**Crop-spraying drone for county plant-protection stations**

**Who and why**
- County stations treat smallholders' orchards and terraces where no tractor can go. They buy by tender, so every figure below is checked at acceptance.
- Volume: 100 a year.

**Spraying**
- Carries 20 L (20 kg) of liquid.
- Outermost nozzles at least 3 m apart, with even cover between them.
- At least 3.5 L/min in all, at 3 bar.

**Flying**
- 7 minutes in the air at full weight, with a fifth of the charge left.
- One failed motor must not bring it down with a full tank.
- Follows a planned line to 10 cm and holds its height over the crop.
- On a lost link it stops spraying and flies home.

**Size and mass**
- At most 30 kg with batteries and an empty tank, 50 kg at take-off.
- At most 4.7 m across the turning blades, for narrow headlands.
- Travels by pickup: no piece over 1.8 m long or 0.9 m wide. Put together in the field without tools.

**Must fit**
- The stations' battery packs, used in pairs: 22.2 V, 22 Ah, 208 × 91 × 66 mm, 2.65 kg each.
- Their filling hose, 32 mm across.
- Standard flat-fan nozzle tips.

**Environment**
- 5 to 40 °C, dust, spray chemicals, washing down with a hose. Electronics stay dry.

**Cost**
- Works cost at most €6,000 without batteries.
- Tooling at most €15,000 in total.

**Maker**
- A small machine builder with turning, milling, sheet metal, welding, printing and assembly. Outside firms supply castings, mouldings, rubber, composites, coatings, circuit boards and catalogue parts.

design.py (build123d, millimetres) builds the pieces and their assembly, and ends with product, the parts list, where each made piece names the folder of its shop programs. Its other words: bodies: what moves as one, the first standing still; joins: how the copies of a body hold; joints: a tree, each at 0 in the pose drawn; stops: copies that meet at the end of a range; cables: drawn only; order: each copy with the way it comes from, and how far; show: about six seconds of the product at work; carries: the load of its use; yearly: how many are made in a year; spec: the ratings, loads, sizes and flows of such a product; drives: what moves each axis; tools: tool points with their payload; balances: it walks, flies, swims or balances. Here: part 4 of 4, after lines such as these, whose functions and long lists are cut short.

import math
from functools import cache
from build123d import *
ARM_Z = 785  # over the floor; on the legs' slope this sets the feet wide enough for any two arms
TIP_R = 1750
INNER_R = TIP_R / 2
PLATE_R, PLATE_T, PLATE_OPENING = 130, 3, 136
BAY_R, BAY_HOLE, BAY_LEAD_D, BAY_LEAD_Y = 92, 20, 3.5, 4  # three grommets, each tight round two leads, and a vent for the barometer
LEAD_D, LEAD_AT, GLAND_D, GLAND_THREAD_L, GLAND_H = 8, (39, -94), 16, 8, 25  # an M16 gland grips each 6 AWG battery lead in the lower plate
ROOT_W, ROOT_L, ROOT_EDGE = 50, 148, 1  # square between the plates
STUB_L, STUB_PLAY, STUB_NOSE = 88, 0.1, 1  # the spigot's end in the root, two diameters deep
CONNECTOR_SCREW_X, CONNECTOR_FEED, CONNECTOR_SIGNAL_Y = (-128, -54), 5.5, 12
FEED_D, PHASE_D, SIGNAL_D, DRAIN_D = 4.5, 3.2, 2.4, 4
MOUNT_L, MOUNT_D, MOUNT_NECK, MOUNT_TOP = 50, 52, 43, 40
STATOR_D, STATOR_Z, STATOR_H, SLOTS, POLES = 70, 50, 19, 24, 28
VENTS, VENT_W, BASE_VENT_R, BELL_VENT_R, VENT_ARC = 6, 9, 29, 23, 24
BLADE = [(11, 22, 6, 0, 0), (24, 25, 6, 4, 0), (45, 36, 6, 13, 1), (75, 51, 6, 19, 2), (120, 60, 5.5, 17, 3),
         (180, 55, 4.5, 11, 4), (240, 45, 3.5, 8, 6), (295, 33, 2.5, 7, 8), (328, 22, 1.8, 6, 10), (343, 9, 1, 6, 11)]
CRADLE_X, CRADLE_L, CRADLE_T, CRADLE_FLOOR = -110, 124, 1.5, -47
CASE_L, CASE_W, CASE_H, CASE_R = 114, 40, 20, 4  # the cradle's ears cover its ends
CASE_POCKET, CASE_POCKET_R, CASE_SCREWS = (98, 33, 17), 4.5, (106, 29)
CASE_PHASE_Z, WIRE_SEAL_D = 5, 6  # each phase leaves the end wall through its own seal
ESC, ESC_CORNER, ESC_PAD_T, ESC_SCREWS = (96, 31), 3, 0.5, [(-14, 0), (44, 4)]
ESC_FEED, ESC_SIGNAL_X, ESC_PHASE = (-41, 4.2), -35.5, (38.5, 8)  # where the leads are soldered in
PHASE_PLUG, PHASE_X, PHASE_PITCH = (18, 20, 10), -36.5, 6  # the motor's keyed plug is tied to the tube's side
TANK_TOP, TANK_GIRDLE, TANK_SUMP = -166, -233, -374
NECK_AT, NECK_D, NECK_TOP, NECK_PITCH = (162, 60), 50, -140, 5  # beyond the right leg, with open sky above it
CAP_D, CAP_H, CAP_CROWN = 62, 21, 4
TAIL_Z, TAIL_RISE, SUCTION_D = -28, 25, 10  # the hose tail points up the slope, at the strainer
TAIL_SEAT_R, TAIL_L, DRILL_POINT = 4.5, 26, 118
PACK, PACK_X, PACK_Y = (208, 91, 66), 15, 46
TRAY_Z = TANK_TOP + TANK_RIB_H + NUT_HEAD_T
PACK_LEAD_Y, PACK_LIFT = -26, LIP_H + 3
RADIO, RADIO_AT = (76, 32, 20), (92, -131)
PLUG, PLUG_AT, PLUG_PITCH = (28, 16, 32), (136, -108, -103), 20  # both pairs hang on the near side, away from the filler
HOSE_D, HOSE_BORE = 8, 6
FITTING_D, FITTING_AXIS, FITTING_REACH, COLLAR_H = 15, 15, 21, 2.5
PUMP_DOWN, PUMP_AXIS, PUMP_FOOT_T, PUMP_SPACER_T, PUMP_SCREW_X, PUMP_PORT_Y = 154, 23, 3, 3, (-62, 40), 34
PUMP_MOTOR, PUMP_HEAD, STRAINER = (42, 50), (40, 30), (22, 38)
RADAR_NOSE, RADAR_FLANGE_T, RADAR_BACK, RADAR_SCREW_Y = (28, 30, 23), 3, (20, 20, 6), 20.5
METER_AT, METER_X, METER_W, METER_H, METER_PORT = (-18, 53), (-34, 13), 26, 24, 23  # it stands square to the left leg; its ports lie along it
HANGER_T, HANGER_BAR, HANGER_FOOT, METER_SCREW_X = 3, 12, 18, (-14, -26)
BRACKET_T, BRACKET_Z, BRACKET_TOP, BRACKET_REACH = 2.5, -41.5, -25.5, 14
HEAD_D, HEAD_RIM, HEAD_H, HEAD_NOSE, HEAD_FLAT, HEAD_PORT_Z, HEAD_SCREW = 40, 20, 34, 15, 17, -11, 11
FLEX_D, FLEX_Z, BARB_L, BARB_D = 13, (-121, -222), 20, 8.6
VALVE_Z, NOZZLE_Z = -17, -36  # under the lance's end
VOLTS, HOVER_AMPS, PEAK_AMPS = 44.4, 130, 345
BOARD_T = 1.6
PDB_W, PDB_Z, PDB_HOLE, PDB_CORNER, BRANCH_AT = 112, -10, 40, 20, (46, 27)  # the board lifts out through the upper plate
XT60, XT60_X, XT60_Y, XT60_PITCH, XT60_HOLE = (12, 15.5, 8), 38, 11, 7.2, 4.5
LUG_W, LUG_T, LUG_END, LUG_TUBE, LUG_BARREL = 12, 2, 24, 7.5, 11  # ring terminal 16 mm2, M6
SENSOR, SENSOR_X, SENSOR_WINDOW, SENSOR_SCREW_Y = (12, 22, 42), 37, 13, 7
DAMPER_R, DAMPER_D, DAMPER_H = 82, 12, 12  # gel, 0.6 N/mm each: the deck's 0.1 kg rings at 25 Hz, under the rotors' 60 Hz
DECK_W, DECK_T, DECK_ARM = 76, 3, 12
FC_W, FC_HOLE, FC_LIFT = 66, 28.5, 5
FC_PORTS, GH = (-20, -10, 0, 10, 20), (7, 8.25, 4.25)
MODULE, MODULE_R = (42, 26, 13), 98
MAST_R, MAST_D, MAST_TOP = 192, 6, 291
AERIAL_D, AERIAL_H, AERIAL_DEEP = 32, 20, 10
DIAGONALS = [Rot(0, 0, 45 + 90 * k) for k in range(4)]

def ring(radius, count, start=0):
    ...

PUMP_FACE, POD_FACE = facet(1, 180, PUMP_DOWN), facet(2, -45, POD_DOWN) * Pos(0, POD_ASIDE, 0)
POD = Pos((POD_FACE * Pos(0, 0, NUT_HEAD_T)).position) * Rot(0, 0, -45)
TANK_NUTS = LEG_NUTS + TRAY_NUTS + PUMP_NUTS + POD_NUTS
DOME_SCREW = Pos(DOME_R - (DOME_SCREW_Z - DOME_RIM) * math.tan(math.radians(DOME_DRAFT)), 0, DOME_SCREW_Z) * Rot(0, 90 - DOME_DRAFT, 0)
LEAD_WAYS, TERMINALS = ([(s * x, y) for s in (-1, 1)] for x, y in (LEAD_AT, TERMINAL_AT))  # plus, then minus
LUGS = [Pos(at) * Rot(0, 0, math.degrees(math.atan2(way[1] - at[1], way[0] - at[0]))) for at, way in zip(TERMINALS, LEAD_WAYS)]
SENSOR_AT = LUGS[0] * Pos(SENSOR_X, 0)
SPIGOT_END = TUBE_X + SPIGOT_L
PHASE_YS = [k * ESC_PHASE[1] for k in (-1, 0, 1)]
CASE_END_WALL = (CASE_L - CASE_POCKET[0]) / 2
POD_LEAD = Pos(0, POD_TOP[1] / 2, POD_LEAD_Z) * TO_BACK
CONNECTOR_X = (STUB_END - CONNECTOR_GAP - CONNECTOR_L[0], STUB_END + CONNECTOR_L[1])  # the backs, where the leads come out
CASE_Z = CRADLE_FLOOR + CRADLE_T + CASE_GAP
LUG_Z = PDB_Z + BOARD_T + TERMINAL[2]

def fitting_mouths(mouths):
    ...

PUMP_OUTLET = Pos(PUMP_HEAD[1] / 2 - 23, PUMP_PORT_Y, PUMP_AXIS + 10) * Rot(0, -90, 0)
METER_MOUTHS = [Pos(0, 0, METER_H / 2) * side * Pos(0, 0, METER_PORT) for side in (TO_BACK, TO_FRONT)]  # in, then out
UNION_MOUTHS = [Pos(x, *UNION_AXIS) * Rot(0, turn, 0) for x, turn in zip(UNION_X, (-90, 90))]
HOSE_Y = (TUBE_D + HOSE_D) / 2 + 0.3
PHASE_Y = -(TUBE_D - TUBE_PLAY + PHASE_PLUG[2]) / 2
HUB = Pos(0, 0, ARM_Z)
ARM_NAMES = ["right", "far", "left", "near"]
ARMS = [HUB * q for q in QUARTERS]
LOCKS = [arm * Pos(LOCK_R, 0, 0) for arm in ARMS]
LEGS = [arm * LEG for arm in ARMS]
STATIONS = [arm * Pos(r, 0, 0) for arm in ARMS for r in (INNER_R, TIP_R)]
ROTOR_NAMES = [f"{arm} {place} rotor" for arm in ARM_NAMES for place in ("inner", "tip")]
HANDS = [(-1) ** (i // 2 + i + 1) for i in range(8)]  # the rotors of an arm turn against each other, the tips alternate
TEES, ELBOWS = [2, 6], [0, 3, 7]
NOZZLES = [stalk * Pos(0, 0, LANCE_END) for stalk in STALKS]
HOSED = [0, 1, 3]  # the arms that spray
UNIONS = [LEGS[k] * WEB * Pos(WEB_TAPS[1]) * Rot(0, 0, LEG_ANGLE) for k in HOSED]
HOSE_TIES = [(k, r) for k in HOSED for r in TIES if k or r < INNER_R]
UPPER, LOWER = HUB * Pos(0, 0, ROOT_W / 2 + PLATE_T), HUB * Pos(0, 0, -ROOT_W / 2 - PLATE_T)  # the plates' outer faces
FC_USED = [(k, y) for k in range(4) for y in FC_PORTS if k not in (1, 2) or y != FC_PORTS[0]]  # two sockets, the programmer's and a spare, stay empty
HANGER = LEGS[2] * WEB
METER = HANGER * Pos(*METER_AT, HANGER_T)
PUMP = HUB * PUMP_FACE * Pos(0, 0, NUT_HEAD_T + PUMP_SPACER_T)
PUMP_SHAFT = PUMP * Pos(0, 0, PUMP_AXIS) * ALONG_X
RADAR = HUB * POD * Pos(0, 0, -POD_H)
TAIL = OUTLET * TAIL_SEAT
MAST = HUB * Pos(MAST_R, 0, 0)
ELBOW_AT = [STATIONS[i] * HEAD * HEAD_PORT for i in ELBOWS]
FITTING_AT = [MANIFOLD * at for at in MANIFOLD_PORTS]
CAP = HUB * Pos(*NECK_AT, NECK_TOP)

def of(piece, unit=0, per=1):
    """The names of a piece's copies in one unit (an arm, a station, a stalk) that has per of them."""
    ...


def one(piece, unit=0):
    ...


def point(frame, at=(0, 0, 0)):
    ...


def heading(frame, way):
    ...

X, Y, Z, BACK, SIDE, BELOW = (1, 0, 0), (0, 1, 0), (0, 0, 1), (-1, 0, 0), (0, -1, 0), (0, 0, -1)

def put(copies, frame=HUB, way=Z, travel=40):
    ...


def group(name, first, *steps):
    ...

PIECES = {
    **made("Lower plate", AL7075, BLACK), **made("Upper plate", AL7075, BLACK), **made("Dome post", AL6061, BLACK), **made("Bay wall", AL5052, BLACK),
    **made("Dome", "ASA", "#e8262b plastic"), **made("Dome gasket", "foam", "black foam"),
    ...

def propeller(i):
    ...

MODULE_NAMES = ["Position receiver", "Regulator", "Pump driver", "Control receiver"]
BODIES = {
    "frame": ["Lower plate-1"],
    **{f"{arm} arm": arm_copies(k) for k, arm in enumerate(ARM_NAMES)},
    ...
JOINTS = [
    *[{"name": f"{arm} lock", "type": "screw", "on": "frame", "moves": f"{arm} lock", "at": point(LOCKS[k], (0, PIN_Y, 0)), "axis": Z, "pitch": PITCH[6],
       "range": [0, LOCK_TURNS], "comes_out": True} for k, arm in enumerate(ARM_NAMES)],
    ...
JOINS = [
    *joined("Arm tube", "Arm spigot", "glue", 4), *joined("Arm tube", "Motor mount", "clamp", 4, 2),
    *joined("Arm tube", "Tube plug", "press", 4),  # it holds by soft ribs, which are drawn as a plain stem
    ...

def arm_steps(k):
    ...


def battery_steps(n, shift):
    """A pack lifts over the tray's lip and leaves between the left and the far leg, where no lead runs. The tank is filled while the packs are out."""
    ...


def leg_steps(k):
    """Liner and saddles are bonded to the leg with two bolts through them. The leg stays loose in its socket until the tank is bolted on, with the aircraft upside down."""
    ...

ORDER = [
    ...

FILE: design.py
    group("meter", "Meter hanger-1", put("Flow meter-1", METER), put(of("Meter screw", 0, 2), METER, BELOW)), put("@meter", HANGER), put(of("Hanger screw", 0, 2), HANGER),
    *[put(one(piece, n), at) for n, at in enumerate(UNIONS) for piece in ("Hose union", "Union screw")],
    group("distribution", "Distribution board-1", put(of("Power socket", 0, 8)), put(of("Power terminal", 0, 2))), put("@distribution", travel=60), put(of("Standoff screw", 1, 4)),
    put(of("Cable lug", 0, 2)), put(of("Lug washer", 0, 2)), put(of("Lug screw", 0, 2)), put(of("Power plug", 0, 8)),
    *[step for k in range(4) for step in leg_steps(k)],
    group("tank", "Tank-1", *[put(one("Tank insert", n), at) for n, at in enumerate(TANK_NUTS)], put("Tank outlet-1", way=BELOW), put("Outlet tail-1", TAIL, Z, 15),
          put(of("Pump spacer", 0, 2), PUMP), put(["Pump-1", "Pump rotor-1"], PUMP), put(of("Pump washer", 0, 2), PUMP), put(of("Pump screw", 0, 2), PUMP), put("Strainer-1", PUMP, X, 15),
          put("Radar pod-1", POD_FACE), put(of("Pod washer", 0, 2), POD_FACE, Z, 70), put(of("Pod screw", 0, 2), POD_FACE, Z, 70), put("Radar-1", way=BELOW), put(of("Radar screw", 0, 2), way=BELOW),
          put("Battery tray-1"), put(of("Tray washer", 0, 4)), put(of("Tray screw", 0, 4)), put(of("Tray pad", 0, 2)), put("Data radio-1"), {**put("Filler cap-1", travel=CAP_H), "lead": NECK_PITCH, "at": point(CAP)}),
    put("@tank", way=BELOW, travel=ARM_Z - 130),
    *[step for k, leg in enumerate(LEGS) for step in (put(of("Tank bolt", k, 2), leg, X, 60), put(one("Leg screw", k), leg, SIDE))],
    put([one(module) for module in MODULE_NAMES]), put(of("Damper", 0, 4)), put("Flight deck-1"), put(of("Deck screw", 0, 4)),
    group("flight board", "Flight board-1", put(of("Signal plug", 0, len(FC_USED)))),
    put(of("Board spacer", 0, 4)), put("@flight board"), put("Flight cover-1"), put(of("Cover screw", 0, 4)),
    put("Dome gasket-1"), put("Dome-1", travel=130), *[put(one(piece, n), q * DOME_SCREW) for n, q in enumerate(DIAGONALS) for piece in ("Dome washer", "Dome screw")],
    put("Mast base-1"), put(of("Mast screw", 0, 2)), put("Mast-1"), put("Aerial-1"),
    *[step for k in (0, 2, 1, 3) for step in (*arm_steps(k), put(f"@arm {k}", ARMS[k], X, STUB_L + 10))],  # opposite arms first, so that the aircraft stays on its feet
    *[step for k in range(4) for step in (group(f"lock {k}", one("Lock pin", k), put(one("Lock knob", k), way=BELOW, travel=65)), put(f"@lock {k}", travel=60))],
    put([propeller(i) for i in range(8)]), put(of("Propeller plate", 0, 8)), put(of("Propeller screw", 0, 32)),
    *battery_steps(0, [0, 30, 0]), *battery_steps(1, [-60, 0, 0]),
]


def via(body, frame, *marks):
    """Cable points on a body, each a place and a direction in the frame."""
    return [[body, point(frame, at), heading(frame, way)] for at, way in marks]


def cable(d, colour, *stretches):
    return {"d": d, "finish": f"{colour} plastic", "through": [mark for stretch in stretches for mark in stretch]}


RED_WIRE, HOSE = "#e02820", "#e9ece6"
BOARD_IN_CASE = CASE_Z + CASE_POCKET[2] - ESC_PAD_T
PORT_X, PORT_Z = FC_W / 2 + 2, ROOT_W / 2 + PLATE_T + DAMPER_H + DECK_T + FC_LIFT + BOARD_T + GH[2] / 2
MODULE_X, MODULE_Z = MODULE_R - MODULE[0] / 2, ROOT_W / 2 + PLATE_T + MODULE[2] / 2
BAY, BAY_SHIFT = BAY_R / math.sqrt(2), BAY_LEAD_Y / math.sqrt(2)
BUNDLE_X = 700  # where the six leads of an arm have come together


def drive_cables(i):
    """Supply pair and signal lead from the hub by the arm's connector to a speed controller, and its three phases by their plug to the motor."""
    k, station, side = i // 2, STATIONS[i], 1 if i % 2 else -1
    arm, body, feed, signal = ARMS[k], f"{ARM_NAMES[k]} arm", CRADLE_X + ESC_FEED[0], CRADLE_X + ESC_SIGNAL_X
    plug_top = PDB_Z + BOARD_T + 2 * XT60[0]

    def to_root(y, z):
        return via("frame", LOCKS[k], ((-ROOT_L, y, z), X), ((CONNECTOR_X[0], y, z), X))

    def along_arm(at_connector, y, z):
        passing = [(INNER_R - 135, 12), (INNER_R + 50, 12), (TIP_R + feed - 24, 4)] * (side > 0)
        return via(body, LOCKS[k], ((CONNECTOR_X[1], *at_connector), X), ((SPIGOT_END, *at_connector), X)) + via(body, arm, *[((x, y, z + lift), X) for x, lift in [(BUNDLE_X, 4), *passing]])

    runs = []
    for pole, colour in ((1, RED_WIRE), (-1, "black")):
        y, contact = side * XT60_Y - pole * XT60[1] / 4, (side * CONNECTOR_FEED, pole * CONNECTOR_FEED)
        runs += [cable(FEED_D, colour, via("frame", arm, ((XT60_X, y, plug_top), Z), ((XT60_X + 14, y, plug_top + 14), X), ((69, (y + contact[0]) / 2, 15 + contact[1] / 2), (0.2 + 0.2 * pole, 0, -1))), to_root(*contact)),
                 cable(FEED_D, colour, along_arm(contact, side * FEED_D / 2, pole * FEED_D / 2), via(body, station, *[((feed, pole * ESC_FEED[1], z), BELOW) for z in (-15, BOARD_IN_CASE)]))]
    contact = (side * CONNECTOR_SIGNAL_Y, 0)
    runs += [cable(SIGNAL_D, "grey", via("frame", arm, ((PORT_X, side * FC_PORTS[3], PORT_Z), X), ((56, side * 19, 34), (0.3, 0, -1)), ((66, side * 18, 10), (0.5, 0, -1))), to_root(*contact)),
             cable(SIGNAL_D, "grey", along_arm(contact, side * 5, 0), via(body, station, ((signal - 14, 0, 2), X), ((signal, 0, -15), BELOW), ((signal, 0, BOARD_IN_CASE), BELOW)))]
    level, wall = CASE_Z + CASE_PHASE_Z, CRADLE_X + CASE_L / 2
    for n, y, (vent_x, vent_y) in zip((-1, 0, 1), PHASE_YS, ring(BASE_VENT_R, 45, 232)):
        x = PHASE_X + n * PHASE_PITCH
        runs += [cable(PHASE_D, "black", via(body, station, ((CRADLE_X + ESC_PHASE[0], y, BOARD_IN_CASE), BELOW), ((wall - CASE_END_WALL, y, level), X), ((wall, y, level), X),
                                             (((x + wall) / 2 + 6, (y + PHASE_Y) / 2, level + 4), (0.3, -1, 0.6)), ((x, PHASE_Y, -PHASE_PLUG[0]), Z))),
                 cable(PHASE_D, "black", via(body, station, ((x, PHASE_Y, PHASE_PLUG[0]), Z), ((vent_x, vent_y, STATOR_Z - 3), (0.3, 0, 1))))]
    return runs


def arm_hoses(k, n, *detour):
    """From port n of the manifold to the union, and from there along arm k to its nozzles."""
    arm, body, mouth = ARMS[k], f"{ARM_NAMES[k]} arm", FITTING_REACH + COLLAR_H
    y, z = HEAD_FLAT + FITTING_AXIS, BRACKET_Z + HEAD_PORT_Z

    def to_stalk(r):
        tied = [((at, HOSE_Y, 0), X) for arm_k, at in HOSE_TIES if arm_k == k and r - INNER_R < at < r]
        return via(body, arm, *tied, ((r - 185, y, -2), X), ((r - mouth, y, z), X))

    inner, outer = (UNIONS[HOSED.index(k)] * at for at in UNION_MOUTHS)
    runs = [cable(HOSE_D, HOSE, via("frame", FITTING_AT[n], ((0, 0, mouth), Z)), via("frame", HUB, *detour), via("frame", inner, ((0, 0, 12), BELOW), ((0, 0, 0), BELOW))),
            cable(HOSE_D, HOSE, via(body, outer, ((0, 0, 0), Z)), via(body, LOCKS[k], ((50, 29, -24), (1, 0, 0.8))), to_stalk(INNER_R))]
    return runs + [cable(HOSE_D, HOSE, via(body, arm, ((INNER_R + mouth, y, z), X)), to_stalk(TIP_R))] * (2 * k in TEES)


def battery_cables():
    """Every plug has minus on its upper pole and plus on its lower one. The link joins the near pack's minus to the far pack's plus, which puts them in series."""
    x, near, z = PLUG_AT
    far, minus, plus, pack_end = near - PLUG_PITCH, z + PLUG[2] / 4, z - PLUG[2] / 4, PACK_X + PACK[0] / 2
    inner, outer, bend = x - PLUG[0], x + PLUG[0], 3 * LEAD_D

    def to_board(n):
        (a, b), lug = LEAD_WAYS[n], HUB * LUGS[n] * Pos(0, 0, LUG_Z + LUG_TUBE / 2)
        return via("frame", LOWER, ((a, b, -GLAND_H), Z), ((a, b, GLAND_THREAD_L), Z)) + via("frame", lug, ((SENSOR_X + 4, 0, 0), BACK), ((LUG_END, 0, 0), BACK))

    packs = [cable(LEAD_D, colour, via("frame", HUB, ((pack_end, side * PACK_Y + PACK_LEAD_Y, level), X), *[((a, b, level), way) for a, b, way in loop], ((outer, y, level), BACK)))
             for side, y, loop in ((-1, near, [(outer, near + 2 * bend, X), (outer + bend, near + bend, SIDE)]), (1, far, [(148, 0, (0.5, -1, 0)), (178, -42, (0.7, -0.7, 0)), (outer + 34, far + 36, SIDE)]))
             for level, colour in ((minus, "black"), (plus, RED_WIRE))]
    return [*packs,
            cable(LEAD_D, RED_WIRE, via("frame", HUB, ((inner, near, plus), BACK), ((30, -106, -120), BACK), ((-22, -104, -96), (-0.7, 0.2, 0.7))), to_board(0)),
            cable(LEAD_D, RED_WIRE, via("frame", HUB, ((inner, near, minus), BACK), ((64, -100, -88), BACK), ((39, -119, -104), (0, -0.8, -0.6)), ((64, -139, -119), X), ((inner, far, plus), X))),
            cable(LEAD_D, "black", via("frame", HUB, ((inner, far, minus), BACK), ((58, -114, -84), (-0.8, 0.5, 0.45))), to_board(1))]


def through_bay(k, side, hole=1):
    """Down through one of the two holes of the grommet that lies to that side of arm k."""
    x, y = BAY + hole * BAY_SHIFT, side * (BAY - hole * BAY_SHIFT)
    return via("frame", ARMS[k], ((x, y, -20), BELOW), ((x, y, -33), BELOW))


def down_a_bay(k, side):
    """From an outer port on side k of the flight board, through both plates."""
    return via("frame", ARMS[k], ((PORT_X, side * FC_PORTS[-1], PORT_Z), X), ((53, side * 29, 34), (0.2, side * 0.3, -1))) + through_bay(k, side)


def module_to_bay(k):
    return via("frame", ARMS[k], ((MODULE_X, 9, MODULE_Z), BACK), ((61, 22, 24), (-0.2, 0.8, -0.8)), ((60, 56, 4), (0, 0.8, -0.6))) + through_bay(k, 1, -1)


def up_the_mast(y):
    """From under the far right grommet to the aerial, close beside the right root."""
    return (via("frame", HUB, ((88, 52 + 2 * y, -48), (1, -0.5, 0)), ((130, 33 + y, -47), X), ((146 + y, 32 + y, -31), Z))
            + via("frame", MAST, ((-44 + y, 32 + y, 5), Z), ((-28, 18 + y, 48), (0.3, -0.4, 1)), ((-6, y, 140), Z), ((-6, y, MAST_TOP - 68), Z), ((-40, y, MAST_TOP - 23), Z), ((-AERIAL_D / 2, y, MAST_TOP - 9), X)))


# Supply rails
#   44.4 V: two 6S packs in series, 130 A in hover and 345 A for seconds at full thrust; anti-spark plugs (the isolator), 6 AWG leads, the plus lead through the
#   Hall current sensor, lugs on the distribution board's terminals.
#     Eight speed controllers, 16 A in hover: a 60 A fuse, an XT60 plug and a 12 AWG pair, by the blind-mate connector in the root and through the tube; three 14 AWG phases by a keyed plug to the stator.
#     Each holds its supply to 43 A and its phases to 50 A by its shunt, and throttles back by its thermistor.
#     Regulator (fuse 2 A) and pump driver (fuse 3 A): a twin lead each from the distribution board, which plugs in at the module.
#   12 V, 4 A: pump driver to the pump's motor.
#   5 V, 1.2 A: regulator to the flight board by two leads of 1 A each. Position receiver, control receiver, data radio and radar have a serial port each, the compass
#     has the I2C socket, the flow meter a counter, and the current sensor and the battery's voltage an analogue input each. 3.3 V is made on the flight board.
# Each speed controller and the pump driver take their pulses through an opto-coupler, so no motor current returns by a signal lead. The motors have no brakes or encoders.
# On a lost link or a low battery the flight controller stops the pump, hovers, flies home and lands. Only the transmitter's kill switch, or disarming on the ground, stops the rotors.
# Within 10 s of full thrust it brings the draw down to 153 A. The battery plugs bear 150 A lastingly, so their heating is to be tested.
# Signal, branch and pump leads are sheathed, hold two to four cores and are each drawn as one
CABLES = [
    *[run for i in range(8) for run in drive_cables(i)], *battery_cables(),
    *[cable(3, "grey", via("frame", arm, ((PORT_X, 0, PORT_Z), X), ((MODULE_X, 0, MODULE_Z), X))) for arm in ARMS],
    cable(3, "grey", via("frame", ARMS[1], ((PORT_X, FC_PORTS[-1], PORT_Z), X), ((MODULE_X, -9, MODULE_Z), X))),
    *[cable(4, RED_WIRE, via("frame", ARMS[k], ((BRANCH_AT[0], s * BRANCH_AT[1], PDB_Z + BOARD_T), Z), ((52, s * 23, 22), (0.5, -0.3 * s, 1)), ((MODULE_X, s * 9, MODULE_Z), X))) for k, s in ((1, 1), (2, -1))],
    cable(3, "grey", via("frame", ARMS[3], ((PORT_X, FC_PORTS[0], PORT_Z), X), ((48, -25, 38), BELOW), ((47, -30, 24), BELOW)), via("frame", HUB * SENSOR_AT, ((-SENSOR[0] / 2, 0, 14), X))),
    cable(BAY_LEAD_D, "grey", down_a_bay(2, 1), via("frame", HUB, ((-108, -60, -57), (-1, 0.4, -0.1))), via("frame", METER, ((METER_SCREW_X[1], -METER_W / 2, METER_H / 2), Y))),
    cable(BAY_LEAD_D, "black", down_a_bay(3, 1), via("frame", HUB, ((62, -84, -62), (0, -1, -0.4)), ((44, -128, -74), (-0.8, -0.6, -0.5)), ((24, -134, -120), BELOW), ((RADIO_AT[0] - RADIO[0] / 2, RADIO_AT[1], TRAY_Z + 12), X))),
    cable(BAY_LEAD_D, "#d9dcd6", down_a_bay(0, -1), via("frame", HUB, ((84, -90, -64), (0.5, -1, -0.3)), ((126, -148, -92), (0.5, -0.5, -0.7))), via("frame", HUB * DIAGONALS[3], ((214, 14, -165), (0.4, 0.3, -1)), ((237, 38, -234), (0, 0.3, -1))),
          via("frame", HUB * POD * POD_LEAD, ((13, -3, 18), (-1, 0.6, -0.4)), ((0, 0, 0), BELOW), ((0, 0, -12), BELOW)), via("frame", RADAR, ((0, 0, RADAR_BACK[2]), BELOW))),
    cable(BAY_LEAD_D, "black", module_to_bay(2),
          via("frame", HUB, ((-64, -90, -64), (0, -1, -0.6)), ((-90, -128, -140), (-0.8, 0, -0.8)), ((-215, -40, -160), (-1, 0.3, 0)), ((-262, -26, -196), (-0.5, 0, -0.87)), ((-281, -22, -236), BELOW), ((-250, -18, -266), (0.87, 0, -0.5))),
          via("frame", PUMP, ((-PUMP_MOTOR[1], 12, PUMP_AXIS - 6), X))),
    cable(BAY_LEAD_D, "#c9ccc8", down_a_bay(0, 1), up_the_mast(-2)), cable(BAY_LEAD_D, "#c9ccc8", module_to_bay(0), up_the_mast(2)),  # the compass's lead, and the aerial's
    cable(SUCTION_D, HOSE, via("frame", TAIL, ((0, 0, TAIL_L - BARB_L), Z), ((0, 0, TAIL_L), Z)), via("frame", PUMP_SHAFT, ((0, 0, PUMP_HEAD[1] + STRAINER[1]), BELOW))),
    cable(HOSE_D, HOSE, via("frame", PUMP * PUMP_OUTLET, ((0, 0, 0), Z)), via("frame", HUB, ((-250, -36, -282), (-0.87, 0, 0.45)), ((-284, -40, -232), Z), ((-238, -34, -154), (0.65, 0, 0.75))),
          via("frame", METER * METER_MOUTHS[0], ((0, 0, 0), BELOW))),
    cable(HOSE_D, HOSE, via("frame", METER * METER_MOUTHS[1], ((0, 0, 0), Z)), via("frame", HUB, ((-150, -33, -47), X), ((-40, -54, -46), (1, 0, 0.2))), via("frame", FITTING_AT[2], ((0, 0, FITTING_REACH + COLLAR_H), BELOW))),
    *arm_hoses(0, 0), *arm_hoses(1, 1), *arm_hoses(3, 3, ((88, -78, -46), (-0.5, -1, -0.1))),
]

ROTOR_RPM, THRUST, PUMP_RPM, SPRAY_BAR, PAYLOAD_KG = 5200, 110, 3500, 3, 20  # thrust in newtons, of one rotor at full speed; hover with a full tank takes 1.7 N m
IN_MOUTH, ELBOW_MOUTH = (0, 0, -3), fitting_mouths(1)[0]
FLOWS = [  # from hose to hose: through the tank, the manifold and a stalk
    {"of": "water", "bar": 0, "in": point(CAP, IN_MOUTH), "out": point(TAIL * Pos(0, 0, TAIL_L), IN_MOUTH), "bore": 5},
    {"of": "water", "bar": SPRAY_BAR, "in": point(FITTING_AT[2] * fitting_mouths(0)[0], IN_MOUTH), "out": point(FITTING_AT[0] * fitting_mouths(0)[0], IN_MOUTH), "bore": 5},
    {"of": "water", "bar": SPRAY_BAR, "in": point(ELBOW_AT[0] * ELBOW_MOUTH, IN_MOUTH), "out": point(NOZZLES[0], (0, 0, NOZZLE_Z - 14)), "bore": 3},
]
product = {
    "name": "Eight-rotor 20 L crop spraying drone",
    "yearly": 100,
    "pieces": PIECES, "bodies": BODIES, "joins": JOINS, "joints": JOINTS, "order": ORDER, "cables": CABLES,
    "stops": [{"joint": f"{arm} arm", "at": 0, "between": [one("Arm spigot", k), one("Arm root", k)]} for k, arm in enumerate(ARM_NAMES)],
    "drives": [*[{"joint": name, "by": [one("Stator core", i), one("Magnet ring", i)], "rated": 2, "peak": 3.5, "speed": 6 * ROTOR_RPM, "brake": False} for i, name in enumerate(ROTOR_NAMES)],
               {"joint": "pump", "by": ["Pump-1", "Pump rotor-1"], "rated": 0.12, "peak": 0.3, "speed": 6 * PUMP_RPM, "brake": False}],
    "tools": [{"on": "Tank-1", "at": point(HUB, (0, 0, TANK_GIRDLE)), "payload_kg": PAYLOAD_KG}],
    "balances": True,
    "carries": [{"on": ["Tank-1"], "newtons": round(9.81 * PAYLOAD_KG)}],
    "show": [{"move": {**{name: hand * turn for name, hand in zip(ROTOR_NAMES, HANDS)}, "pump": pump}, "seconds": seconds, "steady": steady}
             for turn, pump, seconds, steady in ((360, 0, 1.5, False), (2880, 2160, 4.5, True))],
    "spec": {"grams": 27000,
             "size": [2 * (TIP_R + BLADE[-1][0]), None, ARM_Z + MAST_TOP], "volts": VOLTS, "flows": FLOWS,
             "loads": [{"on": one("Motor base", i), "newtons": THRUST, "way": Z, "at": point(STATIONS[i], (0, 0, MOUNT_TOP))} for i in range(8)]},
}
